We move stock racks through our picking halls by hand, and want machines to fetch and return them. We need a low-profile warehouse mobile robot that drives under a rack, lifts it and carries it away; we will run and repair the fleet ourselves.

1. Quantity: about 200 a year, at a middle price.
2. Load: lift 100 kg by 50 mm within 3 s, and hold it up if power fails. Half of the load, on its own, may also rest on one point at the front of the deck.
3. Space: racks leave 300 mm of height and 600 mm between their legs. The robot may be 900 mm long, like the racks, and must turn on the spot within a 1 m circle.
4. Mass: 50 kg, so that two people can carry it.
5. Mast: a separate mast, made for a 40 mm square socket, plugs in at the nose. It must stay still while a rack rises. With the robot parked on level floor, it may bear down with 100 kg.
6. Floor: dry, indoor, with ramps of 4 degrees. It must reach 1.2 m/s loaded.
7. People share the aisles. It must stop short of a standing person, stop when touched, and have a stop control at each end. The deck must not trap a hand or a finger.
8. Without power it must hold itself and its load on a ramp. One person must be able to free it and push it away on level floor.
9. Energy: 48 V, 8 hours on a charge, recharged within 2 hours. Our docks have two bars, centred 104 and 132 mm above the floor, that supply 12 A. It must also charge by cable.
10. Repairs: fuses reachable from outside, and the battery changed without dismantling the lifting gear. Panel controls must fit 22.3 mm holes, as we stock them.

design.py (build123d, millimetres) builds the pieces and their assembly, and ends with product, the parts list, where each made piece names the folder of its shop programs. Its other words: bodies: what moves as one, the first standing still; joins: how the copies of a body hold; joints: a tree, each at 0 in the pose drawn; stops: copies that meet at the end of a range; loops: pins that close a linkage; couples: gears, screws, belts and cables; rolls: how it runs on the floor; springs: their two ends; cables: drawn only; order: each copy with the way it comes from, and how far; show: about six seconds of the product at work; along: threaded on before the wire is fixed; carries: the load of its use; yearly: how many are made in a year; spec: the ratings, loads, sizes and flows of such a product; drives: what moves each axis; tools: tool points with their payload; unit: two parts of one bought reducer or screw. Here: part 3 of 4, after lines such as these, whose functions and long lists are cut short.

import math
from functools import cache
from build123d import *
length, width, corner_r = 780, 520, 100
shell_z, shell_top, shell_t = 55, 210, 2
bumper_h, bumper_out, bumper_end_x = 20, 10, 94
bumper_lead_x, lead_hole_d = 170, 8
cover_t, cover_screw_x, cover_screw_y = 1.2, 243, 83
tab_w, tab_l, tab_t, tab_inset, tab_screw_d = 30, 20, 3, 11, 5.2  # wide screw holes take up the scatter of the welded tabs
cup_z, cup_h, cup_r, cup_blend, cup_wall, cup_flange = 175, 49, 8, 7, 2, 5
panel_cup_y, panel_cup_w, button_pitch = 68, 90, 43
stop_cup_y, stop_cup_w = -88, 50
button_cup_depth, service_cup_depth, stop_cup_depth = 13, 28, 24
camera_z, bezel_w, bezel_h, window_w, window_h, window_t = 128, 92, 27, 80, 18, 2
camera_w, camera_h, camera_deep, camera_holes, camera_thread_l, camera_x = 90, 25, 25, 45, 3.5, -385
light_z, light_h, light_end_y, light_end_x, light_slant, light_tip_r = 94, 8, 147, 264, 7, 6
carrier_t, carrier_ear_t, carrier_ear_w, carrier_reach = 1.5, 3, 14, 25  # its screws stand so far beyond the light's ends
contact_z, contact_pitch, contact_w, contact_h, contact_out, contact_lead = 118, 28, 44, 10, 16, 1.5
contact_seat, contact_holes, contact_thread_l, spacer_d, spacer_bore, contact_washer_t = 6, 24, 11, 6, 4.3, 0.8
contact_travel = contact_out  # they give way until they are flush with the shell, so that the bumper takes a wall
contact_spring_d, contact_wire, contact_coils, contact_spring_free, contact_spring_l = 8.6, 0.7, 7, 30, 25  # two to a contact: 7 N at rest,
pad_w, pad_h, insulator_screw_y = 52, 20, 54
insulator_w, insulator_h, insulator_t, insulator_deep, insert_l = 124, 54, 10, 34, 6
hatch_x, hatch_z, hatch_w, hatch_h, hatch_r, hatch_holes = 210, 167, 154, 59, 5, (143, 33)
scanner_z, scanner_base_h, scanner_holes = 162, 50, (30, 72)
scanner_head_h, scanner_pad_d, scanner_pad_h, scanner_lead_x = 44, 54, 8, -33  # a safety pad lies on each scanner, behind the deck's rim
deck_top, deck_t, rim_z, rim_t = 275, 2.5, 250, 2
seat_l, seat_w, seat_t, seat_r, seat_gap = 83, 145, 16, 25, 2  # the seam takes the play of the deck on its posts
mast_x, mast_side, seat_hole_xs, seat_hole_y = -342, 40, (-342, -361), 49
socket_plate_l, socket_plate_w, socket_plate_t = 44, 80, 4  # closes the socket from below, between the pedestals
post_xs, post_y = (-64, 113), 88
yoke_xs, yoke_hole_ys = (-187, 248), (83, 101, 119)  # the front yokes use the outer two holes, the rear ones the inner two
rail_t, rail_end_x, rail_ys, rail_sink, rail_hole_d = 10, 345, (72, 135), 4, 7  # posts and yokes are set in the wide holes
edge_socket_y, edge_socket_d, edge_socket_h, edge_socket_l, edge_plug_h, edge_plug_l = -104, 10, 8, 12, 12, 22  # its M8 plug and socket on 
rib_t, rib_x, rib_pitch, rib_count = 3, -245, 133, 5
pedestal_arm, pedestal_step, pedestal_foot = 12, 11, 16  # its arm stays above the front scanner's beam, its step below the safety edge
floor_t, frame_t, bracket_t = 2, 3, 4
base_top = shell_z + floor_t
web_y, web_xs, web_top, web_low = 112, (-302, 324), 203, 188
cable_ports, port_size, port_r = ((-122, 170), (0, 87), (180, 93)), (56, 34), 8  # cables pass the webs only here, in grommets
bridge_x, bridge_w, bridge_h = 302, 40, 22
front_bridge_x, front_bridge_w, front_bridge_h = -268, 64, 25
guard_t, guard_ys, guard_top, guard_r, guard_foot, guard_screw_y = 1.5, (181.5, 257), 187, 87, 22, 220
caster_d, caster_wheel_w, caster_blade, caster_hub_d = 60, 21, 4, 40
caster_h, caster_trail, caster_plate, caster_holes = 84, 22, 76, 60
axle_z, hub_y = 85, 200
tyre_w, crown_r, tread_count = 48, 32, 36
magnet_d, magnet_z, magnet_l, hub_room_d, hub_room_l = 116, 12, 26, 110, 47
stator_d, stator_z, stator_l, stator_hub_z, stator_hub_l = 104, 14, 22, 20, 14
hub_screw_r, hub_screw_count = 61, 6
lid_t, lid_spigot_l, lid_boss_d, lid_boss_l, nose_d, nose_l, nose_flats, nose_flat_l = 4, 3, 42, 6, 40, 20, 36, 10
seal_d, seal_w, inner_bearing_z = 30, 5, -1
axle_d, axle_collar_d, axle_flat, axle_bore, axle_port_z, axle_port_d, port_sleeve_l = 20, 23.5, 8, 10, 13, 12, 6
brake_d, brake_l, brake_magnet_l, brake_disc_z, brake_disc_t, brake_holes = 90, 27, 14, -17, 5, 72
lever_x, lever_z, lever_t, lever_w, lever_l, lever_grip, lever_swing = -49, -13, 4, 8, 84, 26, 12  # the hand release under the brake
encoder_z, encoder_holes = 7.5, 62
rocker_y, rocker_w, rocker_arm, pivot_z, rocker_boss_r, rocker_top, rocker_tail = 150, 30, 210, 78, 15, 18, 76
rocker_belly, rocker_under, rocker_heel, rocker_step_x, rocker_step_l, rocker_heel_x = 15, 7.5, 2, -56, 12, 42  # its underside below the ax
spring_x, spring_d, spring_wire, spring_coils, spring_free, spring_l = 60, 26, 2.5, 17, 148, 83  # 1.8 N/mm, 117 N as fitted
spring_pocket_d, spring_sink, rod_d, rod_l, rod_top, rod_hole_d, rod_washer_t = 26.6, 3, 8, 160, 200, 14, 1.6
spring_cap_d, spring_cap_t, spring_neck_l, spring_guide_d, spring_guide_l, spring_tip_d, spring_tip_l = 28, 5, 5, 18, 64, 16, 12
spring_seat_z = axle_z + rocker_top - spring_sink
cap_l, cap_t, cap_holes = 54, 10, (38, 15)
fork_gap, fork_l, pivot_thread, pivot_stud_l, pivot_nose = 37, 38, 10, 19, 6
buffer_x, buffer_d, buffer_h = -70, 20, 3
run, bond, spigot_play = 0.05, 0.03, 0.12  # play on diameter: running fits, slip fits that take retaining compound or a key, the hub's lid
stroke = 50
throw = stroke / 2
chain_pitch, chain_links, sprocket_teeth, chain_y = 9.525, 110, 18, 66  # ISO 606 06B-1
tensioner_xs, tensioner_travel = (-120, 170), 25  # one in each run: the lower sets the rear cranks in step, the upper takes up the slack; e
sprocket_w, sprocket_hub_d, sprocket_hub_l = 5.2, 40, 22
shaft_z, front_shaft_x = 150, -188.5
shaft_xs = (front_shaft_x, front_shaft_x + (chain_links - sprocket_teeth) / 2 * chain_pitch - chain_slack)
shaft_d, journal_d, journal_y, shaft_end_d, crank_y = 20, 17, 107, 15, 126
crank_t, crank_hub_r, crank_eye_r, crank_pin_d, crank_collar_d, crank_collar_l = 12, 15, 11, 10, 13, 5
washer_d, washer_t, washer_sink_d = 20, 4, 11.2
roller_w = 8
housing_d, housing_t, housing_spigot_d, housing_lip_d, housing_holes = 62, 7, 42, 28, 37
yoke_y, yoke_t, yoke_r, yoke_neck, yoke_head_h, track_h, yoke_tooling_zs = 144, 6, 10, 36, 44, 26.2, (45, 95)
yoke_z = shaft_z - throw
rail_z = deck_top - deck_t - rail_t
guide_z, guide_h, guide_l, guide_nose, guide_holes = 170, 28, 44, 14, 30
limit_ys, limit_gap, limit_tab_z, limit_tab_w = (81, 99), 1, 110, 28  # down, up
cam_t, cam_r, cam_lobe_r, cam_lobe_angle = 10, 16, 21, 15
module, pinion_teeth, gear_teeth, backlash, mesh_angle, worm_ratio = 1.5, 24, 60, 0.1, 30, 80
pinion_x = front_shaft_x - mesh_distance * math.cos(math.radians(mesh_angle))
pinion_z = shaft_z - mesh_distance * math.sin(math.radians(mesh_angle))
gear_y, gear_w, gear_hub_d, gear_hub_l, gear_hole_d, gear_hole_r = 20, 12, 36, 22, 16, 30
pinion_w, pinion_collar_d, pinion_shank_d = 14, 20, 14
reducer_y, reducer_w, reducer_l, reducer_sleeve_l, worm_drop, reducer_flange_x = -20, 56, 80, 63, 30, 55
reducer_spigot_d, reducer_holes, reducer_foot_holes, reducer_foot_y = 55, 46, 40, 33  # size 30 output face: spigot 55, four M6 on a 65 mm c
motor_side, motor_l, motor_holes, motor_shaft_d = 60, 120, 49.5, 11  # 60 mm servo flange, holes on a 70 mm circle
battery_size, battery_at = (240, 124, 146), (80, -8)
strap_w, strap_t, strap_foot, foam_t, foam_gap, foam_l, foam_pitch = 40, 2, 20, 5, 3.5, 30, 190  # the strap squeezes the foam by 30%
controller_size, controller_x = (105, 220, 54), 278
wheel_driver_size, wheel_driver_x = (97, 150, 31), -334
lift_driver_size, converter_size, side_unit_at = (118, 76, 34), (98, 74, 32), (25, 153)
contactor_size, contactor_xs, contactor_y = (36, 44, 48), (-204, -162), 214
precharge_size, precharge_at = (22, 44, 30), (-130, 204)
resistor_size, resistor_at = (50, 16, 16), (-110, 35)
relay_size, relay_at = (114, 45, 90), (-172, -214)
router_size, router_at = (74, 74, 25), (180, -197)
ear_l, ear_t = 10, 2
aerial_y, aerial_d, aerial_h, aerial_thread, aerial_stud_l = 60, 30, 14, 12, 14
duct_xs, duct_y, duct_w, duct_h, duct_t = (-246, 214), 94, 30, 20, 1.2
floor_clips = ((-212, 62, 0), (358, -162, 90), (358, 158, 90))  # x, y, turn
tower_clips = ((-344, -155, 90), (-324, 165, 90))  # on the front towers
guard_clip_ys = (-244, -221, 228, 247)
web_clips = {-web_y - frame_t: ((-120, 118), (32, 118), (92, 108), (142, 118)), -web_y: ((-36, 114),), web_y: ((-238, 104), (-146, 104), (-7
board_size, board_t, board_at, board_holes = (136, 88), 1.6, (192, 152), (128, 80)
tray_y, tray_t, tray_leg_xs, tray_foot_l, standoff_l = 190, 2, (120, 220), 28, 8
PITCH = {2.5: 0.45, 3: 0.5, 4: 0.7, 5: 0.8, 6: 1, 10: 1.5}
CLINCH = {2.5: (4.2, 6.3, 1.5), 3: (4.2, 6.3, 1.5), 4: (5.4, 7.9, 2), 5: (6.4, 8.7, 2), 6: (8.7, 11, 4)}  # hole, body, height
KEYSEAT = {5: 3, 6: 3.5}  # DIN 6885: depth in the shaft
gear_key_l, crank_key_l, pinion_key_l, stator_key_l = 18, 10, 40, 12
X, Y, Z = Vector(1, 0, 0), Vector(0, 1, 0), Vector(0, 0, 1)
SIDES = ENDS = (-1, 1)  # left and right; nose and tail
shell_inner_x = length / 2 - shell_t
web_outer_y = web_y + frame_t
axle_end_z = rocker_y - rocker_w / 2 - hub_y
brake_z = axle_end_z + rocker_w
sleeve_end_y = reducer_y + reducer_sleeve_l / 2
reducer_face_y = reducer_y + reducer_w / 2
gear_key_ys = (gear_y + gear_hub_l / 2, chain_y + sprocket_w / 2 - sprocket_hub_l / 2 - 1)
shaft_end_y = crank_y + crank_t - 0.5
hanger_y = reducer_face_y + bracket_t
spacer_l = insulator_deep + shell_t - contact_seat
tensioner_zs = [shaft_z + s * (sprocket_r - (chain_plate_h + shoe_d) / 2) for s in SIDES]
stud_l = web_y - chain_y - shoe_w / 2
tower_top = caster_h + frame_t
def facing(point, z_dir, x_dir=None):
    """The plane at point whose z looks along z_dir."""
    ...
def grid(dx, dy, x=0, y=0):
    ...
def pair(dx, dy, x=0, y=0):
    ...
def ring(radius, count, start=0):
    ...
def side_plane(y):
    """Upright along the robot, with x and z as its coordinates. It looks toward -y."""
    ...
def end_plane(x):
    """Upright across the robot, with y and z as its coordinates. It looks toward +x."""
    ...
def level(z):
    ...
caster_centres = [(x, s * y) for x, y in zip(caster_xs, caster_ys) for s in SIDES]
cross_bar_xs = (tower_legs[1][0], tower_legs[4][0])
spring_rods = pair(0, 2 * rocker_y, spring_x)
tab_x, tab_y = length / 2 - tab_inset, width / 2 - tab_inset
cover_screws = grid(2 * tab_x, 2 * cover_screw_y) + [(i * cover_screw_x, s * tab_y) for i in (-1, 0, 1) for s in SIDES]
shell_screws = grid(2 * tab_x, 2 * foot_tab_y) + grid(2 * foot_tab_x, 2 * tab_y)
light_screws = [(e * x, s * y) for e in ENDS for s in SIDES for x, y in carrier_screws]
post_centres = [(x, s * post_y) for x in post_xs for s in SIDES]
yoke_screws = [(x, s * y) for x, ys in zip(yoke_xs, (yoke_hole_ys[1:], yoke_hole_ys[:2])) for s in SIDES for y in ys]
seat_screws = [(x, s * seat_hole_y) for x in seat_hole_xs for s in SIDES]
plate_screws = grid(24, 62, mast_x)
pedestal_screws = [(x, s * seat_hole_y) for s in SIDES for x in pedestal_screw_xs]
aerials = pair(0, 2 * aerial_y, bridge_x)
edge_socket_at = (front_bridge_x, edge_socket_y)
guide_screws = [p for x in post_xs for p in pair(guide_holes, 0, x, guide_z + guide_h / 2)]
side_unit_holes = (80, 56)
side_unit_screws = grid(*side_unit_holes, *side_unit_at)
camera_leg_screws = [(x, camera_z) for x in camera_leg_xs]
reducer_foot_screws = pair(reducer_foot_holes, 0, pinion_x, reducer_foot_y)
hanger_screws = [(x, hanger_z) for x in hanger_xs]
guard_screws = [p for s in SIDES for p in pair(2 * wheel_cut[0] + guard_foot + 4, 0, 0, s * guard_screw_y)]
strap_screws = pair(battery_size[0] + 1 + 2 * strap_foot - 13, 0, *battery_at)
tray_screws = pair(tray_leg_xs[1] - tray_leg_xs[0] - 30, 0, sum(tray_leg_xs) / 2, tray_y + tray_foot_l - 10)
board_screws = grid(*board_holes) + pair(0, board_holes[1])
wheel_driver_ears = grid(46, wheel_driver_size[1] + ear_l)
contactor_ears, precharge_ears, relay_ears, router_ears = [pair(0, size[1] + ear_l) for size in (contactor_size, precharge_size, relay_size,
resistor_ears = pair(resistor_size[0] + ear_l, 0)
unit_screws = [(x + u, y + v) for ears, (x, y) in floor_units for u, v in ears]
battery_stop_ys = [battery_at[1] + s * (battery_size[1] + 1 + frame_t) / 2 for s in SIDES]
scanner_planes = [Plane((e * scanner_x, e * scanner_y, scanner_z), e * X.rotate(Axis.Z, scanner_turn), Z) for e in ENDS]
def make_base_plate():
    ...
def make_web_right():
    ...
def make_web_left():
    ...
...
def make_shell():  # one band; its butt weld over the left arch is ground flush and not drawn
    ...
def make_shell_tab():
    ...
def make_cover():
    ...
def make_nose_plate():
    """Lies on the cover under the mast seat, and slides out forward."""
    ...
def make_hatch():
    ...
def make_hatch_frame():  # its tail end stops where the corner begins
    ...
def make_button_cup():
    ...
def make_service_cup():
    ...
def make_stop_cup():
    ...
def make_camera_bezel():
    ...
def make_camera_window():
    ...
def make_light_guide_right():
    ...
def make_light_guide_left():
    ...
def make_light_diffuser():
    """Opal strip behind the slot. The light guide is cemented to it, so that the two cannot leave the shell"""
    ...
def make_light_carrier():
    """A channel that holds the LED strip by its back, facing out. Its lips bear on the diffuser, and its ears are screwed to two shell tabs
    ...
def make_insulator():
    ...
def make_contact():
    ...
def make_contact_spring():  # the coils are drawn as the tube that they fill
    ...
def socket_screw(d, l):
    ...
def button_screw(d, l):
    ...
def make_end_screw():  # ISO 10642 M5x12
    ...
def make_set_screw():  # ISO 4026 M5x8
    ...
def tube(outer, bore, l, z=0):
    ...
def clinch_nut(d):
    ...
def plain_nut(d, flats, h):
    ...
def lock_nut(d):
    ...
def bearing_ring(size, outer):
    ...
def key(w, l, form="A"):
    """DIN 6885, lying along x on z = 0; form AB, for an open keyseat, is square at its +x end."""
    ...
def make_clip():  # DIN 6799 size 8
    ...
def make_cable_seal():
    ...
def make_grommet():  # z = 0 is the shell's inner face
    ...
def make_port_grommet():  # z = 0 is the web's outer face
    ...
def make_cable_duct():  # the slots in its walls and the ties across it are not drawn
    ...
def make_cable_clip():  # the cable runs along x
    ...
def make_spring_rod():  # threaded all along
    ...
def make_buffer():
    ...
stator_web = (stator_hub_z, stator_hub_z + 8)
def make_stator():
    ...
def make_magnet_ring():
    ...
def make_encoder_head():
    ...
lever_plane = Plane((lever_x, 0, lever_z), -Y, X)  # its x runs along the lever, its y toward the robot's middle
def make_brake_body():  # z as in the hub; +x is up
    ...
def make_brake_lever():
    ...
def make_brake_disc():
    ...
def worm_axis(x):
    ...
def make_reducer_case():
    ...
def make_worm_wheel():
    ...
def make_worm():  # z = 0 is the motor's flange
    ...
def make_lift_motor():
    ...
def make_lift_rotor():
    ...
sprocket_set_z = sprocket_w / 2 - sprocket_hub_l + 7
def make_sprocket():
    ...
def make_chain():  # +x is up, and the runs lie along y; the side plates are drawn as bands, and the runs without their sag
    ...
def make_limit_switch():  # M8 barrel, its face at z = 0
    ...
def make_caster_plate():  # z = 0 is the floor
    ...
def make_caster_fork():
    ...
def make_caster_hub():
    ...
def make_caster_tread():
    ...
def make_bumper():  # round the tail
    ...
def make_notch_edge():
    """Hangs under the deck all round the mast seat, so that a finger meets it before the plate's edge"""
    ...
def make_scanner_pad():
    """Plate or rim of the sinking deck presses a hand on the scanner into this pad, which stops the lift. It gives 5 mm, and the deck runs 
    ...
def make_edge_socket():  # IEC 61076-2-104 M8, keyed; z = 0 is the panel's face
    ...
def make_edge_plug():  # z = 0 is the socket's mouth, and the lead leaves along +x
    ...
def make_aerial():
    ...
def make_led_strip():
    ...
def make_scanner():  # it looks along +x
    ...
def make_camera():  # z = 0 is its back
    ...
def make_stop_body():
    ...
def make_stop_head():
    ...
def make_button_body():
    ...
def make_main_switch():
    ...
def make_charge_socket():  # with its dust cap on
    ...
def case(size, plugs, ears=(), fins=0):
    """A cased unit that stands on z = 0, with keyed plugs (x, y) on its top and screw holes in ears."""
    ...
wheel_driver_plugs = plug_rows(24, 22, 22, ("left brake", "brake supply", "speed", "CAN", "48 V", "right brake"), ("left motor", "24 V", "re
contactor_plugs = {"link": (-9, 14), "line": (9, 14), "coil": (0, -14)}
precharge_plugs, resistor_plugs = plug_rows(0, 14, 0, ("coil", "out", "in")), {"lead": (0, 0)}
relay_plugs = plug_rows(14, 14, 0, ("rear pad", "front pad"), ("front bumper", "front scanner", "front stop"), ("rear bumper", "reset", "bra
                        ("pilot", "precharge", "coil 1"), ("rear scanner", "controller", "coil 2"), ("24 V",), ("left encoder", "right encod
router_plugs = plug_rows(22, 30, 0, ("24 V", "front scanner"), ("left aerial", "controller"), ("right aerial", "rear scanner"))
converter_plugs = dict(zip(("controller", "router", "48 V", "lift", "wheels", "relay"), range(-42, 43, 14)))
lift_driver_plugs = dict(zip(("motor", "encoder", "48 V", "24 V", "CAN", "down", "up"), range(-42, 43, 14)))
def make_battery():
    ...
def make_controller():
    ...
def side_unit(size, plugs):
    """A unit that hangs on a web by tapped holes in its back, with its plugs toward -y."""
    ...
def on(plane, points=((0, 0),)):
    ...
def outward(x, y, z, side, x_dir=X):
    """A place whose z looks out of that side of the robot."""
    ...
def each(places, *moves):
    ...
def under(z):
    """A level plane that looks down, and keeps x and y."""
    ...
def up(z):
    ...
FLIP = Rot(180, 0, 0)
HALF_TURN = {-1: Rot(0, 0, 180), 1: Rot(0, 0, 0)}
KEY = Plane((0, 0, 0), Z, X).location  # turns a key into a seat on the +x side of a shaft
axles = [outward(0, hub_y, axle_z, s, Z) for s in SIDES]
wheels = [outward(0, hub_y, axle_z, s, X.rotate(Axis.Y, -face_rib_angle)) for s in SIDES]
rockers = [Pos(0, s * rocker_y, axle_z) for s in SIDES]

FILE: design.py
pivots = [outward(-rocker_arm, rocker_y - fork_gap / 2, pivot_z, s) for s in SIDES]
shafts = [Plane((x, 0, shaft_z), Z, Y).location for x in shaft_xs]
cranks = [outward(x, crank_y, shaft_z, s, Z) for x in shaft_xs for s in SIDES]
crank_pins = each(cranks, Pos(-throw, 0, crank_t))
housings = [outward(x, web_outer_y, shaft_z, s) for x in shaft_xs for s in SIDES]
pinion_at = Plane((pinion_x, sleeve_end_y, pinion_z), Z, Y).location * Rot(0, 0, 180 / pinion_teeth)
reducer_at = Pos(pinion_x, reducer_y, pinion_z)
motor_at = reducer_at * worm_axis(reducer_flange_x).location
guides = [Pos(x, y, guide_z + guide_h / 2) * HALF_TURN[1 if y > 0 else -1] for x, y in post_centres]
limit_switches = [Pos(front_shaft_x, y, shaft_z - cam_lobe_r - limit_gap) * FLIP for y in limit_ys]
limit_cams = [shafts[0] * up(y) * turn for y, turn in zip(limit_ys, (Pos(), Rot(0, 180, 0)))]
wheel_springs = on(level(spring_seat_z), spring_rods)
tensioners = [outward(x, web_y, z, 1) * FLIP for x, z in zip(tensioner_xs, tensioner_zs)]
casters = on(Plane.XY, caster_centres)
caster_wheels = each(casters, *[outward(caster_trail, caster_blade / 2, caster_d / 2, s) for s in SIDES])
scanners = [plane.location for plane in scanner_planes]
scanner_pads = each(scanners, up(scanner_base_h + scanner_head_h))
edge_socket = Pos(*edge_socket_at, shell_top)
on_end = lambda e, y, z: facing((e * shell_inner_x, y, z), e * X).location
panel_cups = [on_end(e, panel_cup_y, cup_z) for e in ENDS]
stop_cups = [on_end(e, stop_cup_y, cup_z) for e in ENDS]
stops = each(stop_cups, up(shell_t - stop_cup_depth))
buttons = each(panel_cups[:1], *[Pos(*p, shell_t - button_cup_depth) for p in pair(button_pitch, 0)])
fittings = each(panel_cups[1:], *[Pos(*p, shell_t - service_cup_depth) for p in pair(button_pitch, 0)])
bezel_at, insulator_at = on_end(-1, 0, camera_z), on_end(1, 0, contact_z)
camera_at = facing((camera_x + camera_deep, 0, camera_z), -X).location
hatch_at = outward(hatch_x, width / 2 - shell_t, hatch_z, 1)
board_plane = outward(board_at[0], tray_y + standoff_l, board_at[1], 1, -X)
side_units = [Plane((side_unit_at[0], s * web_y, side_unit_at[1]), s * X, -s * Y).location for s in SIDES]
corners = [up(light_z) * HALF_TURN[e] for e in ENDS]
contact_springs = each([insulator_at], *on(level(shell_t - contact_seat - contact_spring_l), grid(contact_holes, contact_pitch)))


def tab_at(x, y, z):
    """A tab reaches in from the nearest wall."""
    return Pos(x, y, z) * Rot(0, 0, (180 if x > 0 else 0) if abs(x) == tab_x else (-90 if y > 0 else 90))


at = {
    "Bridge nut": under(shell_top - frame_t)(pedestal_screws),
    "Tower": [Pos(x, y, base_top) * HALF_TURN[1 if y > 0 else -1] for x, y in caster_centres],
    "Gusset": [Plane((x, s * web_outer_y, base_top), s * Y, s * X).location for x in (-(fork_l + frame_t) / 2 - rocker_arm, rocker_tail + 6) for s in SIDES],
    "Pivot fork": [Pos(-rocker_arm, s * rocker_y, base_top) * HALF_TURN[s] for s in SIDES],
    "Battery stop": [Plane((battery_at[0], y + frame_t / 2, base_top), X, -Y).location for y in battery_stop_ys],
    "Tower nut": each(on(level(tower_top), caster_centres), *[Pos(*p) for p in grid(caster_holes, caster_holes)]),
    "Caster screw": each(on(Plane.XY, caster_centres), *under(caster_h - frame_t)(grid(caster_holes, caster_holes))),
    "Cable clip": [Pos(x, y, z) * Rot(0, 0, turn) for z, places in ((base_top, floor_clips), (tower_top, tower_clips)) for x, y, turn in places] + [Pos(0, y, guard_top + guard_t) for y in guard_clip_ys]
                  + [Plane((x, y, z), X, Y * math.copysign(1, y) * (1 if abs(y) > web_y else -1)).location for y, places in web_clips.items() for x, z in places],
    "Stator key": each(axles, Pos(axle_d / 2 - KEYSEAT[6], 0, stator_hub_z + 1 + stator_key_l / 2) * KEY),
    "Encoder screw": each(axles, *under(encoder_z)(pair(0, encoder_holes))),
    "Lid screw": each(wheels, *under(-lid_t)(ring(hub_screw_r, hub_screw_count))),
    "Brake screw": each(axles, *under(axle_end_z)(pair(0, brake_holes))),
    "Clamp screw": each(rockers, *under(-axle_flat - cap_t)(grid(*cap_holes))),
    "Pivot bush": each(rockers, *[outward(-rocker_arm, rocker_w / 2, pivot_z - axle_z, s) for s in SIDES]),
    "Port sleeve": each(axles, facing((axle_collar_d / 2 - port_sleeve_l, 0, axle_port_z), X).location),
    "Rod nut": under(shell_z - rod_washer_t)(spring_rods) + each(wheel_springs, up(spring_l + spring_cap_t)),
    "Wheel guard": [up(base_top) * HALF_TURN[s] for s in SIDES],
    "Port grommet": [outward(x, web_outer_y, z, s) for s in SIDES for x, z in cable_ports],
    "Housing screw": each(housings, *[Pos(*p, housing_t) for p in grid(housing_holes, housing_holes)]),
    "Gear key": [shaft * Pos(shaft_d / 2 - KEYSEAT[6], 0, y) * KEY for shaft, ys in zip(shafts, (gear_key_ys, gear_key_ys[1:])) for y in ys],
    "Set screw": [shaft * facing((0, shaft_d / 2 + 8, y), Y).location for shaft, y in ((shafts[0], gear_y + set_screw_z), *[(s, chain_y + sprocket_set_z) for s in shafts])]
                 + each(limit_cams, facing((0, -shaft_d / 2 - 8, 0), -Y).location),
    "Crank key": each(cranks, Pos(shaft_end_d / 2 - KEYSEAT[5], 0, shaft_end_y - crank_y - crank_key_l / 2) * KEY),
    "End washer": each(cranks, up(crank_t)) + [pinion_at * up(-reducer_sleeve_l) * FLIP],
    "Guide screw": [outward(x, web_outer_y, z, s) for s in SIDES for x, z in guide_screws],
    "Limit nut": [Pos(front_shaft_x, y, z) for y in limit_ys for z in (limit_tab_z - 4, limit_tab_z + frame_t)],
    "Reducer screw": each([reducer_at], *on(facing((0, reducer_w / 2 + bracket_t, 0), Y), grid(reducer_holes, reducer_holes))),
    "Motor screw": each([motor_at], *on(level(7), grid(motor_holes, motor_holes))),
    "Side unit screw": [outward(x, web_outer_y, z, s) for s in SIDES for x, z in side_unit_screws],
    "Camera bracket nut": [outward(x, web_y - frame_t, z, s) * FLIP for s in SIDES for x, z in camera_leg_screws],
    "Camera bracket screw": [outward(x, web_outer_y, z, s) for s in SIDES for x, z in camera_leg_screws],
    "Scanner screw": each(scanners, *on(level(frame_t), grid(*scanner_holes))),
    "Shell tab": [tab_at(*p, base_top) for p in shell_screws] + [tab_at(*p, shell_top - tab_t) for p in cover_screws] + [tab_at(*p, light_z + carrier_ear_t / 2) for p in light_screws],
    "Tab nut": on(level(base_top + tab_t), shell_screws) + under(shell_top - tab_t)(cover_screws) + on(level(light_z + carrier_ear_t / 2 + tab_t), light_screws),
    "Contact washer": each([insulator_at], *under(-insulator_deep)(grid(contact_holes, contact_pitch))),
    "Panel nut": each(stops + buttons + fittings, up(-3) * FLIP),
    "Grommet": [outward(e * bumper_lead_x, width / 2 - shell_t, shell_z + bumper_h / 2, -1) for e in ENDS],
    "Deck rib": [end_plane(rib_x + i * rib_pitch - rib_t / 2).location * Pos(0, deck_top - deck_t) for i in range(rib_count)],
}

if __name__ == "__main__":
    guide_right, guide_left = make_light_guide_right(), make_light_guide_left()
    copies = lambda piece, places: [place * piece for place in places]
    assembly = Compound(children=[
        up(shell_z) * make_base_plate(),  # Base plate-1
        Pos() * make_web_left(),  # Left web-1
        Pos() * make_web_right(),  # Right web-1
        Pos(front_bridge_x, 0, shell_top) * make_front_bridge(),  # Front bridge-1
        Pos(bridge_x, 0, shell_top) * make_bridge(),  # Bridge-1
        *copies(make_cross_bar(), [end_plane(x).location * Pos(0, shell_z) for x in cross_bar_xs]),  # Cross bar
        Pos() * make_hanger(),  # Hanger-1
        *copies(make_front_tower(), at["Tower"][:2]),  # Front tower
        *copies(make_rear_tower(), at["Tower"][2:]),  # Rear tower
        Pos(front_shaft_x, 0, limit_tab_z) * make_limit_tab(),  # Limit tab-1
        scanners[0] * make_scanner_shelf(),  # Scanner shelf-1
        scanners[1] * make_scanner_stand(),  # Scanner stand-1
        *copies(make_pivot_fork(), at["Pivot fork"]),  # Pivot fork
        *copies(make_gusset(), at["Gusset"]),  # Gusset
        *copies(make_battery_stop(), at["Battery stop"]),  # Battery stop
        *copies(clinch_nut(6), at["Bridge nut"]),  # Bridge nut
        *copies(clinch_nut(6), at["Tower nut"]),  # Tower nut
        *copies(make_port_grommet(), at["Port grommet"]),  # Port grommet
        *copies(make_cable_duct(), on(level(base_top), pair(0, 2 * duct_y))),  # Cable duct
        *copies(make_cable_clip(), at["Cable clip"]),  # Cable clip

        *copies(make_caster_plate(), casters),  # Caster plate
        *copies(make_caster_fork(), casters),  # Caster fork
        *copies(make_caster_hub(), caster_wheels),  # Caster hub
        *copies(make_caster_tread(), caster_wheels),  # Caster tread
        *copies(socket_screw(6, 12), at["Caster screw"]),  # Caster screw

        *copies(make_axle(), axles),  # Axle
        *copies(make_cable_seal(), each(axles, up(axle_end_z))),  # Cable seal
        *copies(tube(axle_port_d + 0.3, axle_bore, port_sleeve_l), at["Port sleeve"]),  # Port sleeve
        *copies(key(6, stator_key_l), at["Stator key"]),  # Stator key
        *copies(make_stator(), axles),  # Stator
        *copies(make_encoder_head(), each(axles, up(encoder_z))),  # Encoder head
        *copies(socket_screw(3, 20), at["Encoder screw"]),  # Encoder screw
        *copies(bearing_ring(6902, False), each(axles, up(hub_room_l))),  # Face bearing inner ring
        *copies(bearing_ring(6902, True), each(axles, up(hub_room_l))),  # Face bearing outer ring
        *copies(bearing_ring(6804, False), each(axles, up(inner_bearing_z))),  # Lid bearing inner ring
        *copies(bearing_ring(6804, True), each(axles, up(inner_bearing_z))),  # Lid bearing outer ring
        *copies(make_hub(), wheels),  # Hub
        *copies(make_tyre(), each(wheels, up(tyre_w / 2))),  # Tyre
        *copies(make_magnet_ring(), each(wheels, up(magnet_z))),  # Magnet ring
        *copies(make_hub_lid(), wheels),  # Hub lid
        *copies(tube(lid_boss_d + 10, lid_boss_d + run, lid_boss_l - lid_spigot_l), each(wheels, up(lid_spigot_l))),  # Encoder ring
        *copies(tube(seal_d, axle_d - bond, seal_w), each(wheels, up(-nose_l))),  # Lip seal
        *copies(socket_screw(3, 10), at["Lid screw"]),  # Lid screw
        *copies(make_brake_body(), axles),  # Brake body
        *copies(make_brake_disc(), each(wheels, up(brake_disc_z))),  # Brake disc
        *copies(make_brake_lever(), axles),  # Brake lever
        *copies(socket_screw(5, 40), at["Brake screw"]),  # Brake screw

        *copies(make_rocker(), rockers),  # Rocker
        *copies(make_clamp_cap(), each(rockers, up(-axle_flat))),  # Clamp cap
        *copies(socket_screw(6, 25), at["Clamp screw"]),  # Clamp screw
        *copies(make_bush(), at["Pivot bush"]),  # Pivot bush
        *copies(make_pivot_pin(), pivots),  # Pivot pin
        *copies(tube(20, 10.5, 2), each(pivots, up(-bracket_t) * FLIP)),  # Pivot washer
        *copies(lock_nut(10), each(pivots, up(-bracket_t - 2) * FLIP)),  # Pivot nut
        *copies(make_buffer(), under(base_top)(pair(0, 2 * rocker_y, buffer_x))),  # Buffer
        *copies(make_spring_rod(), on(level(rod_top), spring_rods)),  # Spring rod
        *copies(plain_nut(rod_d, 13, 4), on(level(base_top), spring_rods)),  # Rod jam nut
        *copies(tube(16, 8.4, rod_washer_t), under(shell_z)(spring_rods)),  # Rod washer
        *copies(lock_nut(rod_d), at["Rod nut"]),  # Rod nut

        *copies(make_wheel_spring(), wheel_springs),  # Wheel spring
        *copies(make_spring_cap(), each(wheel_springs, up(spring_l))),  # Spring cap
        *copies(make_wheel_guard(), at["Wheel guard"]),  # Wheel guard
        *copies(make_guard_wall(), each(at["Wheel guard"], side_plane(guard_ys[0]).location)),  # Guard wall
        *copies(clinch_nut(4), on(level(base_top + guard_t), guard_screws)),  # Guard nut
        *copies(button_screw(4, 8), under(shell_z)(guard_screws)),  # Guard screw

        *copies(make_lift_shaft(), shafts),  # Lift shaft
        *copies(key(6, gear_key_l), at["Gear key"]),  # Gear key
        shafts[0] * up(gear_y) * make_gear(),  # Gear-1
        *copies(make_sprocket(), each(shafts, up(chain_y))),  # Sprocket
        *copies(make_limit_cam(), limit_cams),  # Limit cam
        *copies(make_set_screw(), at["Set screw"]),  # Set screw
        shafts[0] * up(chain_y) * make_chain(),  # Chain-1
        *copies(make_tensioner_stud(), tensioners),  # Tensioner stud
        *copies(make_chain_shoe(), each(tensioners, up(stud_l))),  # Chain shoe
        *copies(tube(12, 6.4, 1.6), each(tensioners, up(-frame_t) * FLIP)),  # Tensioner washer
        *copies(socket_screw(6, 14), each(tensioners, up(-frame_t - 1.6) * FLIP)),  # Tensioner screw
        *copies(make_bearing_housing(), housings),  # Bearing housing
        *copies(bearing_ring(6003, False), each(housings, up(journal_y - web_outer_y))),  # Shaft bearing inner ring
        *copies(bearing_ring(6003, True), each(housings, up(journal_y - web_outer_y))),  # Shaft bearing outer ring
        *copies(socket_screw(3, 10), at["Housing screw"]),  # Housing screw
        *copies(key(5, crank_key_l, "AB"), at["Crank key"]),  # Crank key
        *copies(make_crank(), cranks),  # Crank
        *copies(make_crank_pin(), crank_pins),  # Crank pin
        *copies(bearing_ring(6000, False), each(crank_pins, up(crank_collar_l))),  # Roller inner ring
        *copies(bearing_ring(6000, True), each(crank_pins, up(crank_collar_l))),  # Roller outer ring
        *copies(make_clip(), each(crank_pins, up(clip_z))),  # Roller clip
        *copies(make_end_washer(), at["End washer"]),  # End washer
        *copies(make_end_screw(), each(at["End washer"], up(washer_t))),  # End screw
        Pos(pinion_x, reducer_face_y, base_top) * make_reducer_bracket(),  # Reducer bracket-1
        reducer_at * make_reducer_case(),  # Reducer case-1
        pinion_at * up(-reducer_sleeve_l / 2) * make_worm_wheel(),  # Worm wheel-1
        motor_at * make_worm(),  # Worm-1
        motor_at * make_lift_motor(),  # Lift motor-1
        motor_at * make_lift_rotor(),  # Lift rotor-1
        pinion_at * make_pinion(),  # Pinion-1
        pinion_at * Pos(pinion_shank_d / 2 - KEYSEAT[5], 0, -5 - pinion_key_l / 2) * KEY * key(5, pinion_key_l),  # Pinion key-1
        *copies(socket_screw(6, 12), at["Reducer screw"]),  # Reducer screw
        *copies(socket_screw(5, 16), at["Motor screw"]),  # Motor screw
        *copies(clinch_nut(5), on(level(base_top + bracket_t), reducer_foot_screws)),  # Reducer foot nut
        *copies(socket_screw(5, 10), under(shell_z)(reducer_foot_screws)),  # Reducer foot screw
        *copies(clinch_nut(6), on(side_plane(reducer_face_y), hanger_screws)),  # Hanger nut
        *copies(socket_screw(6, 12), [outward(x, hanger_y + frame_t, z, 1) for x, z in hanger_screws]),  # Hanger screw
        *copies(make_guide_block(), guides),  # Guide block
        *copies(make_guide_bush(), each(guides, up(guide_h / 2))),  # Guide bush
        *copies(socket_screw(5, 12), at["Guide screw"]),  # Guide screw
        *copies(make_limit_switch(), limit_switches),  # Limit switch
        *copies(plain_nut(8, 13, 4), at["Limit nut"]),  # Limit nut
        *copies(make_yoke_left(), on(level(yoke_z), [(x, -yoke_y) for x in yoke_xs])),  # Left yoke
        *copies(make_yoke_right(), on(level(yoke_z), [(x, yoke_y) for x in yoke_xs])),  # Right yoke
        *copies(make_post(), on(level(rail_z), post_centres)),  # Post

        Pos(*battery_at, base_top) * make_battery(),  # Battery-1
        Pos(*battery_at, base_top) * make_battery_strap(),  # Battery strap-1
        *copies(make_battery_pad(), on(level(base_top + battery_size[2]), pair(foam_pitch, 0, *battery_at))),  # Battery pad
        *copies(clinch_nut(5), under(shell_z)(strap_screws)),  # Strap nut
        *copies(socket_screw(5, 8), on(level(base_top + strap_t), strap_screws)),  # Strap screw
        Pos(controller_x, 0, base_top) * make_controller(),  # Controller-1
        Pos(wheel_driver_x, 0, base_top) * case(wheel_driver_size, wheel_driver_plugs, wheel_driver_ears, 13),  # Wheel driver-1
        *copies(case(contactor_size, contactor_plugs, contactor_ears), on(level(base_top), [(x, contactor_y) for x in contactor_xs])),  # Contactor
        Pos(*precharge_at, base_top) * case(precharge_size, precharge_plugs, precharge_ears),  # Precharge unit-1
        Pos(*resistor_at, base_top) * case(resistor_size, resistor_plugs, resistor_ears),  # Brake resistor-1
        Pos(*relay_at, base_top) * case(relay_size, relay_plugs, relay_ears),  # Safety relay-1
        Pos(*router_at, base_top) * case(router_size, router_plugs, router_ears),  # Router-1
        *copies(make_aerial(), on(level(shell_top), aerials)),  # Aerial
        *copies(plain_nut(aerial_thread, 16, 4), under(shell_top - frame_t)(aerials)),  # Aerial nut
        *copies(socket_screw(3, 5), on(level(base_top + ear_t), unit_screws)),  # Unit screw
        side_units[0] * side_unit(converter_size, converter_plugs),  # Converter-1
        side_units[1] * side_unit(lift_driver_size, lift_driver_plugs),  # Lift driver-1
        *copies(socket_screw(4, 10), at["Side unit screw"]),  # Side unit screw
        Pos() * make_board_tray(),  # Board tray-1
        *copies(clinch_nut(4), on(level(base_top + tray_t), tray_screws)),  # Tray nut
        *copies(button_screw(4, 8), under(shell_z)(tray_screws)),  # Tray screw
        *copies(tube(CLINCH[3][0], 3, standoff_l), each([board_plane], *on(level(-standoff_l), board_screws))),  # Standoff
        board_plane * make_board(),  # Power board-1
        *copies(button_screw(3, 6), each([board_plane], *on(level(board_t), board_screws))),  # Board screw
        *copies(make_scanner(), scanners),  # Scanner
        *copies(make_scanner_pad(), scanner_pads),  # Scanner pad
        *copies(socket_screw(3, 6), at["Scanner screw"]),  # Scanner screw
        up(camera_z) * make_camera_bracket(),  # Camera bracket-1
        camera_at * make_camera(),  # Camera-1
        *copies(button_screw(3, 6), each([camera_at], *under(-frame_t)(pair(camera_holes, 0)))),  # Camera screw
        *copies(clinch_nut(4), at["Camera bracket nut"]),  # Camera bracket nut
        *copies(socket_screw(4, 8), at["Camera bracket screw"]),  # Camera bracket screw

        Pos() * make_shell(),  # Shell-1
        *copies(make_shell_tab(), at["Shell tab"]),  # Shell tab
        *copies(clinch_nut(4), at["Tab nut"]),  # Tab nut
        hatch_at * up(-shell_t) * make_hatch_frame(),  # Hatch frame-1
        *copies(clinch_nut(2.5), each([hatch_at], *under(-shell_t)(grid(*hatch_holes)))),  # Hatch nut
        hatch_at * make_hatch(),  # Hatch-1
        *copies(button_screw(2.5, 6), each([hatch_at], *on(level(shell_t), grid(*hatch_holes)))),  # Hatch screw
        panel_cups[0] * make_button_cup(),  # Button cup-1
        panel_cups[1] * make_service_cup(),  # Service cup-1
        *copies(make_stop_cup(), stop_cups),  # Stop cup
        *copies(make_stop_body(), stops),  # Stop body
        *copies(make_stop_head(), stops),  # Stop head
        *copies(make_button_body(), buttons),  # Button body
        *copies(tube(18, 14, 4, -2), buttons),  # Button ring
        fittings[0] * make_charge_socket(),  # Charge socket-1
        fittings[1] * make_main_switch(),  # Main switch-1
        *copies(plain_nut(22, 26, 4), at["Panel nut"]),  # Panel nut
        bezel_at * make_camera_bezel(),  # Camera bezel-1
        bezel_at * make_camera_window(),  # Camera window-1
        insulator_at * make_insulator(),  # Insulator-1
        *copies(tube(4, 3, insert_l, -insert_l), each([insulator_at], *on(Plane.XY, pair(2 * insulator_screw_y, 0)))),  # Insulator insert
        *copies(button_screw(3, 8), each([insulator_at], *on(level(shell_t), pair(2 * insulator_screw_y, 0)))),  # Insulator screw
        *copies(make_contact(), each([insulator_at], *on(level(shell_t - contact_seat), pair(0, contact_pitch)))),  # Contact
        *copies(make_contact_spring(), contact_springs),  # Contact spring
        *copies(tube(spacer_d, spacer_bore, spacer_l), each(at["Contact washer"], up(-spacer_l))),  # Contact spacer
        *copies(tube(9, 4.3, contact_washer_t), at["Contact washer"]),  # Contact washer
        *copies(button_screw(4, 40), each(at["Contact washer"], up(contact_washer_t))),  # Contact screw
        *copies(guide_left, corners),  # Left light guide
        *copies(guide_right, corners),  # Right light guide
        *copies(make_light_diffuser(), each(corners, FLIP, Pos())),  # Light diffuser
        *copies(make_light_carrier(), each(corners, FLIP, Pos())),  # Light carrier
        *copies(button_screw(4, 10), under(light_z - carrier_ear_t / 2)(light_screws)),  # Light screw
        *copies(make_led_strip(), each(corners, FLIP, Pos())),  # LED strip
        *copies(make_grommet(), at["Grommet"]),  # Grommet
        *copies(make_bumper(), [up(shell_z + bumper_h / 2) * HALF_TURN[e] for e in ENDS]),  # Bumper
        *copies(button_screw(4, 8), under(shell_z)(shell_screws)),  # Shell screw

        up(shell_top) * make_cover(),  # Cover-1
        up(shell_top + cover_t) * make_nose_plate(),  # Nose plate-1
        *copies(button_screw(4, 8), on(level(shell_top + 2 * cover_t), cover_screws[:2]) + on(level(shell_top + cover_t), cover_screws[2:])),  # Cover screw
        *copies(make_pedestal(), on(Plane.XY, pair(0, 2 * seat_hole_y))),  # Pedestal
        *copies(socket_screw(6, 25), on(level(shell_top + pedestal_foot), pedestal_screws)),  # Pedestal screw
        up(deck_top) * make_mast_seat(),  # Mast seat-1
        up(deck_top - seat_t - socket_plate_t) * make_socket_plate(),  # Socket plate-1
        *copies(button_screw(4, 10), under(deck_top - seat_t - socket_plate_t)(plate_screws)),  # Plate screw
        *copies(socket_screw(4, 16), on(level(deck_top - seat_t / 2), seat_screws)),  # Seat screw
        up(deck_top - deck_t) * make_deck_plate(),  # Deck plate-1
        up(rim_z) * make_deck_rim(),  # Deck rim-1
        up(rail_z) * make_deck_rail_left(),  # Left deck rail-1
        up(rail_z) * make_deck_rail_right(),  # Right deck rail-1
        *copies(make_deck_rib(), at["Deck rib"]),  # Deck rib
        up(deck_top - deck_t) * make_notch_edge(),  # Notch edge-1
        edge_socket * make_edge_socket(),  # Edge socket-1
        edge_socket * up(-frame_t) * FLIP * plain_nut(8, 13, 4),  # Edge socket nut-1
        edge_socket * up(edge_socket_h) * make_edge_plug(),  # Edge plug-1
        *copies(socket_screw(6, 16), on(level(rail_z + rail_t - rail_sink), post_centres)),  # Post screw
        *copies(socket_screw(6, 12), on(level(rail_z + rail_t - rail_sink), yoke_screws)),  # Yoke screw
    ])


# ================================================================ the product
def n(name, *numbers):
    return [f"{name}-{i}" for i in numbers]


def many(name, count, lot=0):
    """The lot-th run of so many copies."""
    return n(name, *range(lot * count + 1, (lot + 1) * count + 1))


def made(material, finish, *names, folder=None, **more):
    return {name: {"folder": folder or name.lower().replace(" ", "_"), "material": material, "finish": finish, **more} for name in names}


def standard(size, *names, **more):
    return {name: {"bought": size, **more} for name in names}


def unit(title, name, finish, material, grams, threads=(), **more):
    return {name: {"bought": title, "finish": finish, "material": material, "grams": grams, **({"threads": list(threads)} if threads else {}), **more}}


def thread(d, pitch, start, end, male=False):
    return {"male": male, "d": d, "pitch": pitch, "from": list(start), "to": list(end)}


def tapped(d, points, z0, z1):
    return [thread(d, PITCH[d], (*p, z0), (*p, z1)) for p in points]


def put(names, way=None, travel=None, **more):
    step = {"put": [names] if isinstance(names, str) else names, **more}
    return {**step, "from": list(way), "travel": travel} if way is not None else step


def group(name, *steps):
    return {"group": name, "steps": list(steps)}


STEEL, ALUMINIUM, SHEET_ALUMINIUM = "mild steel S235", "aluminium 6061-T6", "aluminium 5052-H32"
FRAME_PAINT, WHITE, DECK_PAINT, BLACK = "#3a3d42 paint", "#f4f4f4 paint", "#474a48 paint", "#0c0c0d paint"
HUB_MOTOR = "frameless outer-rotor hub servo motor 48 V 200 W, 8 N m rated, 20 N m peak, with Hall sensors"
ENCODER = "magnetic ring safety encoder 5 V, sin/cos, PL d, 4096 counts"
BRAKE = "spring-applied brake 24 V 2 W held at half voltage after its release, 8 N m, with a latching hand release and its switch"
REDUCER = "size 30 worm reducer 80:1, self-locking, 13 N m, hollow shaft 14"
LIFT_MOTOR = "servo motor 48 V 200 W, 0.64 N m, 3000 rpm, 60 mm flange, with brake and encoder"
CASTER = "twin-wheel swivel caster 60 mm, polyurethane on ball races, 80 kg"
STOP = "emergency stop switch 22 mm, 2 NC, 24 V 3 A"
BUTTON = "ring-lit push button switch 22 mm, 24 V 2 A"
barrel_thread = [thread(22, 1, (0, 0, -1), (0, 0, -20), True)]
side_unit_threads = tapped(4, grid(*side_unit_holes), 0, 8)

pieces = {
    **made(STEEL, FRAME_PAINT, "Base plate", "Left web", "Right web", "Front bridge", "Bridge", "Cross bar", "Front tower", "Rear tower", "Scanner shelf", "Scanner stand",
           "Pivot fork", "Gusset", "Hanger", "Battery stop", "Limit tab"),
    **made(STEEL, "zinc steel", "Battery strap", "Reducer bracket", "Limit cam", "Socket plate"),
    **made(ALUMINIUM, BLACK, "Pedestal"),
    **made("structural steel S355", "blackened steel", "Left yoke", "Right yoke"),
    **made("steel C45", "blackened steel", "Lift shaft", "Gear", "Pinion", "End washer"),
    **made("alloy steel 42CrMo4", "blackened steel", "Axle", "Pivot pin", "Crank", "Crank pin"),
    **made("hardened shaft steel", "steel", "Post"),
    **made("spring steel", "steel", "Contact spring", "Wheel spring"),
    **made("phosphor bronze", "bronze", "Pivot bush", folder="bush"),
    **made("acetal (POM)", "white plastic", "Guide bush", "Chain shoe", "Spring cap"),
    **made("brass C360", "#f0dc28 brass", "Contact"),
    **made(ALUMINIUM, "#77797b aluminium", "Hub", "Hub lid"),
    **made(ALUMINIUM, "aluminium", "Rocker", "Bearing housing", "Guide block", "Tensioner stud"),
    **made("aluminium 7075-T6", "aluminium", "Clamp cap"),
    **made(ALUMINIUM, DECK_PAINT, "Mast seat", "Left deck rail", "Right deck rail"),
    **made(SHEET_ALUMINIUM, DECK_PAINT, "Deck plate", "Deck rim", "Deck rib", "Nose plate"),
    **made(SHEET_ALUMINIUM, WHITE, "Shell", "Shell tab", "Hatch frame", "Wheel guard", "Guard wall"),
    **made(SHEET_ALUMINIUM, "#ffffff paint", "Hatch"),
    **made(SHEET_ALUMINIUM, BLACK, "Cover"),
    **made(SHEET_ALUMINIUM, "aluminium", "Board tray", "Camera bracket"),
    **made("rubber NR", "#333333 rubber", "Tyre"),
    **made("foam", "black foam", "Battery pad"),
    **made("PA12", "#fafafa plastic", "Button cup", "Service cup", "Light carrier"),
    **made("PA12", "#a79cc8 plastic", "Stop cup"),
    **made("PA12", "#7b7d80 plastic", "Camera bezel"),
    **made("PA12", "#245a78 plastic", "Insulator"),
    **made("acrylic", "#2c2d2f plastic", "Camera window"),
    **made("acrylic", "#c8303a plastic", "Left light guide", "Right light guide"),
    **made("acrylic", "white plastic", "Light diffuser"),
    **made("FR4", "green", "Power board"),

    # Screws in wheels, rockers and lift go in with medium thread locker; the clamp screws take 5 N m.
    **standard("ISO4762 M3x5", "Unit screw"),
    **standard("ISO4762 M3x6", "Scanner screw"),
    **standard("ISO4762 M3x10", "Lid screw", "Housing screw"),
    **standard("ISO4762 M3x20", "Encoder screw"),
    **standard("ISO4762 M4x8", "Camera bracket screw"),
    **standard("ISO4762 M4x10", "Side unit screw"),
    **standard("ISO4762 M4x16", "Seat screw", finish="blackened steel"),
    **standard("ISO4762 M5x8", "Strap screw"),
    **standard("ISO4762 M5x10", "Reducer foot screw"),
    **standard("ISO4762 M5x12", "Guide screw"),
    **standard("ISO4762 M5x16", "Motor screw"),
    **standard("ISO4762 M5x40", "Brake screw"),
    **standard("ISO4762 M6x12", "Caster screw", "Reducer screw", "Hanger screw", "Yoke screw", finish="blackened steel"),
    **standard("ISO4762 M6x14", "Tensioner screw", finish="blackened steel"),
    **standard("ISO4762 M6x16", "Post screw", finish="blackened steel"),
    **standard("ISO4762 M6x25", "Clamp screw", "Pedestal screw"),
    **standard("ISO7380 M2.5x6", "Hatch screw", finish="stainless steel"),
    **standard("ISO7380 M3x6", "Board screw", "Camera screw"),
    **standard("ISO7380 M3x8", "Insulator screw", finish="stainless steel"),
    **standard("ISO7380 M4x8", "Guard screw", "Tray screw", "Shell screw"),
    **standard("ISO7380 M4x8", "Cover screw", finish="stainless steel"),
    **standard("ISO7380 M4x10", "Light screw", "Plate screw"),
    **standard("ISO7380 M4x40", "Contact screw"),
    **standard("ISO10642 M5x12", "End screw"),
    **standard("ISO4026 M5x8", "Set screw"),
    **standard(f"ROD M8x{rod_l}", "Spring rod"),
    **standard("ISO4035 M8", "Rod jam nut"),
    **standard("ISO7040 M8", "Rod nut"),
    **standard("ISO7040 M10", "Pivot nut"),
    **standard("ISO7089 M4", "Contact washer"),
    **standard("ISO7089 M6", "Tensioner washer"),
    **standard("ISO7089 M8", "Rod washer"),
    **standard("ISO7089 M10", "Pivot washer"),
    **standard("CLINCH M2.5", "Hatch nut"),
    **standard("CLINCH M4", "Tab nut", "Tray nut", "Guard nut", "Camera bracket nut"),
    **standard("CLINCH M5", "Strap nut", "Reducer foot nut"),
    **standard("CLINCH M6", "Bridge nut", "Tower nut", "Hanger nut"),
    **standard("STANDOFF M3x8", "Standoff"),
    **standard("INSERT M3x6", "Insulator insert"),
    **standard("DIN6799 8", "Roller clip"),
    **standard("FOOT 20x3", "Buffer"),
    **standard("BEARING 6902", "Face bearing inner ring", "Face bearing outer ring"),
    **standard("BEARING 6804", "Lid bearing inner ring", "Lid bearing outer ring"),
    **standard("BEARING 6003", "Shaft bearing inner ring", "Shaft bearing outer ring"),
    **standard("BEARING 6000", "Roller inner ring", "Roller outer ring"),
    **unit(f"parallel key DIN 6885 A 6x6x{stator_key_l}", "Stator key", "steel", "steel", 3),
    **unit(f"parallel key DIN 6885 A 6x6x{gear_key_l}", "Gear key", "steel", "steel", 5),
    **unit(f"parallel key DIN 6885 AB 5x5x{crank_key_l}", "Crank key", "steel", "steel", 2),
    **unit(f"parallel key DIN 6885 A 5x5x{pinion_key_l}", "Pinion key", "steel", "steel", 8),
    **unit("shaft lip seal 20x30x5 NBR", "Lip seal", "black rubber", "rubber NBR", 4),  # drawn as the ring that it fills when fitted
    **unit("two-hole cable grommet 13x8 NBR", "Cable seal", "black rubber", "rubber NBR", 1),
    **unit("rubber cable grommet sleeve 12x10x6 NBR", "Port sleeve", "black rubber", "rubber NBR", 0.3),
    **unit("flanged cable grommet 8x6 NBR", "Grommet", "black rubber", "rubber NBR", 0.2),
    **unit("oval cable grommet 56x34 for 3 mm sheet, NBR", "Port grommet", "black rubber", "rubber NBR", 2),
    **unit("brass spacer 6x4.3x30", "Contact spacer", "brass", "brass", 3.5),
    **unit("slotted cable duct 30x20, PVC, self-adhesive, 460 long", "Cable duct", "grey plastic", "PVC", 45),
    **unit("self-adhesive cable clip 7 mm", "Cable clip", "white plastic", "PA6", 1),
    **unit("sensor lock nut M8x1", "Limit nut", "steel", "brass", 3, [thread(8, 1, (0, 0, 0), (0, 0, 4))]),
    **unit("panel nut M8x1", "Edge socket nut", "steel", "brass", 3, [thread(8, 1, (0, 0, 0), (0, 0, 4))]),
    **unit("panel nut M22x1", "Panel nut", "steel", "brass", 6, [thread(22, 1, (0, 0, 0), (0, 0, 4))]),
    **unit("panel nut M12x1", "Aerial nut", "steel", "brass", 3, [thread(aerial_thread, 1, (0, 0, 0), (0, 0, 4))]),

    **unit(HUB_MOTOR, "Stator", "copper", "steel", 1050, tapped(3, pair(0, encoder_holes), *stator_web)),
    **unit(HUB_MOTOR, "Magnet ring", "steel", "steel", 380),
    **unit(ENCODER, "Encoder head", "green plastic", "FR4", 12),
    **unit(ENCODER, "Encoder ring", "dark grey plastic", "ferrite", 10),
    **unit(BRAKE, "Brake body", "zinc steel", "steel", 560, tapped(5, pair(0, brake_holes), brake_z, brake_z + brake_magnet_l - 2)),
    **unit(BRAKE, "Brake disc", "#6b5a48 plastic", "friction lining", 40),
    **unit(BRAKE, "Brake lever", "#c0281e paint", "steel", 28),
    **unit(REDUCER, "Reducer case", "#4a6f9c paint", "aluminium", 800,
           [thread(6, 1, (x, reducer_w / 2, z), (x, reducer_w / 2 - 11, z)) for x, z in grid(reducer_holes, reducer_holes)]
           + [thread(5, 0.8, (reducer_flange_x, y, z), (reducer_flange_x - 10, y, z)) for y, z in grid(motor_holes, motor_holes, 0, -worm_drop)]),
    **unit(REDUCER, "Worm wheel", "bronze", "bronze", 290),
    **unit(REDUCER, "Worm", "steel", "hardened steel", 110),
    **unit(LIFT_MOTOR, "Lift motor", "black paint", "aluminium", 950),
    **unit(LIFT_MOTOR, "Lift rotor", "steel", "steel", 350),
    **unit("sprocket 06B-1, 18 teeth, bore 20 with its keyway under a tooth gap", "Sprocket", "blackened steel", "steel", 190, [thread(5, 0.8, (0, sprocket_hub_d / 2, sprocket_set_z), (0, shaft_d / 2, sprocket_set_z))]),
    **unit("roller chain ISO 606 06B-1, 110 links with connecting link", "Chain", "steel", "steel", 410),
    **unit("inductive limit switch M8x1, 24 V PNP, 2 mm", "Limit switch", "steel", "brass", 15, [thread(8, 1, (0, 0, 1), (0, 0, 33), True)]),
    **unit(CASTER, "Caster plate", "zinc steel", "steel", 150),
    **unit(CASTER, "Caster fork", "zinc steel", "steel", 170),
    **unit(CASTER, "Caster hub", "#e8e6e0 plastic", "PA6", 35),
    **unit(CASTER, "Caster tread", "#f47a3c plastic", "polyurethane", 38),
    **unit("LiFePO4 battery pack 48 V 20 Ah, 15 cells, with BMS protection, thermistor, gauge on CAN, a charge port of its own, switched in its minus, and 30 A fuse", "Battery", "#2f4f86 paint", "aluminium", 9000),
    **unit("fanless navigation controller 24 V 25 W with inertial sensor, CAN, RS485, USB and Ethernet", "Controller", "#1d1f22 paint", "aluminium", 1100),
    **unit("dual hub servo driver 48 V, 2 x 15 A, 30 A peak, CAN, 24 V logic, with brake chopper, and two brake outputs that have a 24 V supply of their own and drop to holding voltage", "Wheel driver", "#1d1f22 paint", "aluminium", 430),
    **unit("servo driver 48 V 10 A, 20 A peak, CAN, 24 V logic, with brake output and limit inputs", "Lift driver", "#1d1f22 paint", "aluminium", 300, side_unit_threads),
    **unit("DC-DC converter 48 V to 24 V, 5 A", "Converter", "aluminium", "aluminium", 280, side_unit_threads),
    **unit("DC contactor 60 V 40 A, coil 24 V 1.5 W with economiser, with mirror contact", "Contactor", "black plastic", "PBT", 120),
    **unit("precharge unit 60 V: a 22 ohm 25 W resistor behind a relay, coil 24 V 1 W", "Precharge unit", "black plastic", "PBT", 45),
    **unit("braking resistor 10 ohm 50 W in an aluminium case", "Brake resistor", "aluminium", "aluminium", 35),
    **unit("configurable two-channel safety relay 24 V 4 W with manual reset, OSSD and edge inputs, safe speed monitor for two sin/cos encoders with repeat outputs, three pairs of field outputs, 6 A contacts",
           "Safety relay", "#e5b800 plastic", "PA6", 350),
    **unit("Wi-Fi router 24 V 3 W with three Ethernet ports and two aerial sockets", "Router", "#d9d9d9 plastic", "ABS", 110),
    **unit("Wi-Fi puck aerial 2.4 and 5 GHz on an M12 stud", "Aerial", "black plastic", "ABS", 20, [thread(aerial_thread, 1, (0, 0, -1), (0, 0, -aerial_stud_l), True)]),
    **unit("safety laser scanner 270 degrees, 24 V 4 W, protective fields to 3 m, three antivalent pairs of field inputs, two OSSD outputs and Ethernet, with its two M12 plugs", "Scanner", "#232425 plastic", "aluminium", 270),
    **unit("stereo depth camera 90x25x25, USB 5 V 2 W", "Camera", "aluminium", "aluminium", 72, tapped(3, pair(camera_holes, 0), 0, camera_thread_l)),
    **unit(STOP, "Stop body", "#8c80b4 plastic", "PA6", 30, barrel_thread),
    **unit(STOP, "Stop head", "#d21f1f plastic", "PA6", 8),
    **unit(BUTTON, "Button body", "stainless steel", "stainless steel", 30, barrel_thread),
    **unit(BUTTON, "Button ring", "#4a55c8 plastic", "PC", 1),
    **unit("rotary main switch 22 mm, 60 V 20 A", "Main switch", "#2b2b2d plastic", "PA6", 45, barrel_thread),
    **unit("charging socket 22 mm, 6 poles: two of 60 V 20 A, and two NC pilot contacts of 24 V 1 A that the plug opens, with dust cap", "Charge socket", "#2b2b2d plastic", "PA6", 30, barrel_thread),
    **unit("flexible LED strip in silicone 10x3, 12 V 0.6 W, self-adhesive", "LED strip", "white plastic", "silicone", 10),
    **unit("pressure-sensitive safety edge 20x10, EPDM, two-channel switch strip, self-adhesive, 1025 long", "Bumper", "#4b4c4d rubber", "rubber EPDM", 160),
    **unit("pressure-sensitive safety edge 12x18, EPDM, two-channel switch strip, self-adhesive, 310 long", "Notch edge", "black rubber", "rubber EPDM", 40),
    **unit("pressure-sensitive safety pad 54x8, EPDM, two-channel switch mat, 25 N, 5 mm overtravel, self-adhesive", "Scanner pad", "black rubber", "rubber EPDM", 12),
    **unit("M8 panel socket, 4 poles, keyed, 30 V 3 A", "Edge socket", "steel", "brass", 8, [thread(8, 1, (0, 0, -1), (0, 0, -edge_socket_l), True), thread(8, 1, (0, 0, edge_socket_h), (0, 0, 1))]),
    **unit("M8 right-angle plug, 4 poles, keyed, 30 V 3 A, with coupling screw", "Edge plug", "black plastic", "PA6", 8, [thread(8, 1, (0, 0, 0), (0, 0, -5), True)]),
}

side_names = ("left", "right")
corner_names = ("front left", "front right", "rear left", "rear right")
bodies = {"frame": ["Base plate-1"]}
joints, joins, loops = [], [], []


def joint(name, parent, at, axis, copies, kind="hinge", **more):
    bodies[name] = copies
    joints.append({"name": name, "type": kind, "on": parent, "moves": name, "at": list(at), "axis": list(axis), **more})


def join(kind, firsts, seconds):
    """Each of firsts to its share of seconds."""
    joins.extend([first, seconds[i * len(seconds) // len(firsts)], kind] for i, first in enumerate(firsts))


def swing(reach, depth, face):
    """How far a rocker turns until a face of it meets a point; depth and face count from the pivot, toward that point."""
    return math.degrees(math.acos(face / math.hypot(reach, depth)) - math.atan2(reach, depth))


# The floor holds the rockers level against their springs. They swing until the spring cap or the buffer meets them: 14 mm each way at the wheel, of which the crest or the foot of a 5 degree ramp takes 13.2.
bump_angle = swing(rocker_arm + spring_x + spring_tip_d / 2, spring_seat_z + spring_l - spring_guide_l - pivot_z, spring_seat_z - pivot_z)
droop_angle = swing(rocker_arm + buffer_x + 0.42 * buffer_d, pivot_z - base_top - buffer_h, pivot_z - axle_z + rocker_belly)
for i, (s, side) in enumerate(zip(SIDES, side_names)):
    one = lambda *names: [f"{name}-{i + 1}" for name in names]
    joint(f"{side} rocker", "frame", (-rocker_arm, s * rocker_y, pivot_z), -Y,
          one("Rocker", "Clamp cap", "Axle", "Cable seal", "Port sleeve", "Stator key", "Stator", "Encoder head", "Face bearing inner ring", "Lid bearing inner ring", "Brake body")
          + many("Pivot bush", 2, i) + many("Clamp screw", 4, i) + many("Brake screw", 2, i) + many("Encoder screw", 2, i),
          range=[-droop_angle, bump_angle], holds_by="load")
    joint(f"{side} release", f"{side} rocker", (axles[i] * lever_plane.location).position, Z, one("Brake lever"), range=[0, lever_swing], holds_by=one("Brake lever", "Brake body"))
    joint(f"{side} wheel", f"{side} rocker", (0, s * (hub_y + tyre_w / 2), axle_z), -Y,
          one("Hub", "Tyre", "Magnet ring", "Hub lid", "Encoder ring", "Lip seal", "Brake disc", "Face bearing outer ring", "Lid bearing outer ring") + many("Lid screw", hub_screw_count, i))

shaft_parts = lambda i: n("Lift shaft", i + 1) + n("Sprocket", i + 1) + [c for name in (
    "Shaft bearing inner ring", "Crank key", "Crank", "Crank pin", "Roller inner ring", "Roller clip", "End washer", "End screw") for c in many(name, 2, i)]
deck_weldment = ["Deck plate-1", "Deck rim-1", "Left deck rail-1", "Right deck rail-1"] + many("Deck rib", rib_count)
yokes = many("Left yoke", 2) + many("Right yoke", 2)
joint("lift crank", "frame", (shaft_xs[0], 0, shaft_z), Y, shaft_parts(0) + ["Gear-1"] + n("Gear key", 1, 2) + many("Limit cam", 2) + n("Set screw", 1, 2, 4, 5), range=[0, 180])
joint("rear crank", "frame", (shaft_xs[1], 0, shaft_z), Y, shaft_parts(1) + ["Gear key-3", "Set screw-3"])
joint("pinion", "frame", (pinion_x, 0, pinion_z), Y, ["Pinion-1", "Pinion key-1", "Worm wheel-1", "End washer-5", "End screw-5"])
joint("lift rotor", "frame", motor_at.position, X, ["Lift rotor-1", "Worm-1"])

joint("deck lift", "frame", (post_xs[0], post_y, guide_z), Z, deck_weldment + yokes + ["Notch edge-1"] + many("Post", 4) + many("Post screw", 4) + many("Yoke screw", 8), "slide", range=[0, stroke])
for i, corner in enumerate(corner_names):
    shaft, pin = ("lift crank", "rear crank")[i // 2], (crank_pins[i] * up(crank_collar_l + roller_w / 2)).position
    joint(f"{corner} roller", shaft, pin, Y, n("Roller outer ring", i + 1))
    joint(f"{corner} swivel", "frame", (*caster_centres[i], caster_h - 9), Z, n("Caster fork", i + 1))
    for k, wheel in enumerate("ab"):
        joint(f"{corner} caster {wheel}", f"{corner} swivel", (caster_wheels[2 * i + k] * up(caster_wheel_w / 2)).position, -Y, n("Caster hub", 2 * i + k + 1) + n("Caster tread", 2 * i + k + 1))
    if i == 0:
        loops.append({"between": ["deck lift", f"{corner} roller"], "type": "slot", "at": list(pin), "axis": list(Y), "along": list(X)})
contact_names = ("lower contact", "upper contact")
for i, name in enumerate(contact_names, 1):
    joint(name, "frame", (length / 2, 0, contact_z + ENDS[i - 1] * contact_pitch / 2), -X,
          n("Contact", i) + n("Contact spacer", i, i + 2) + n("Contact washer", i, i + 2) + n("Contact screw", i, i + 2), "slide", range=[0, contact_travel])

# MIG fillets on the frame, TIG stitches on shell and deck; their beads are not drawn
webs, towers, gussets = ["Left web-1", "Right web-1"], many("Front tower", 2) + many("Rear tower", 2), many("Gusset", 4)
join("weld", webs + towers + gussets + many("Pivot fork", 2) + many("Battery stop", 2) + many("Cross bar", 2), ["Base plate-1"])
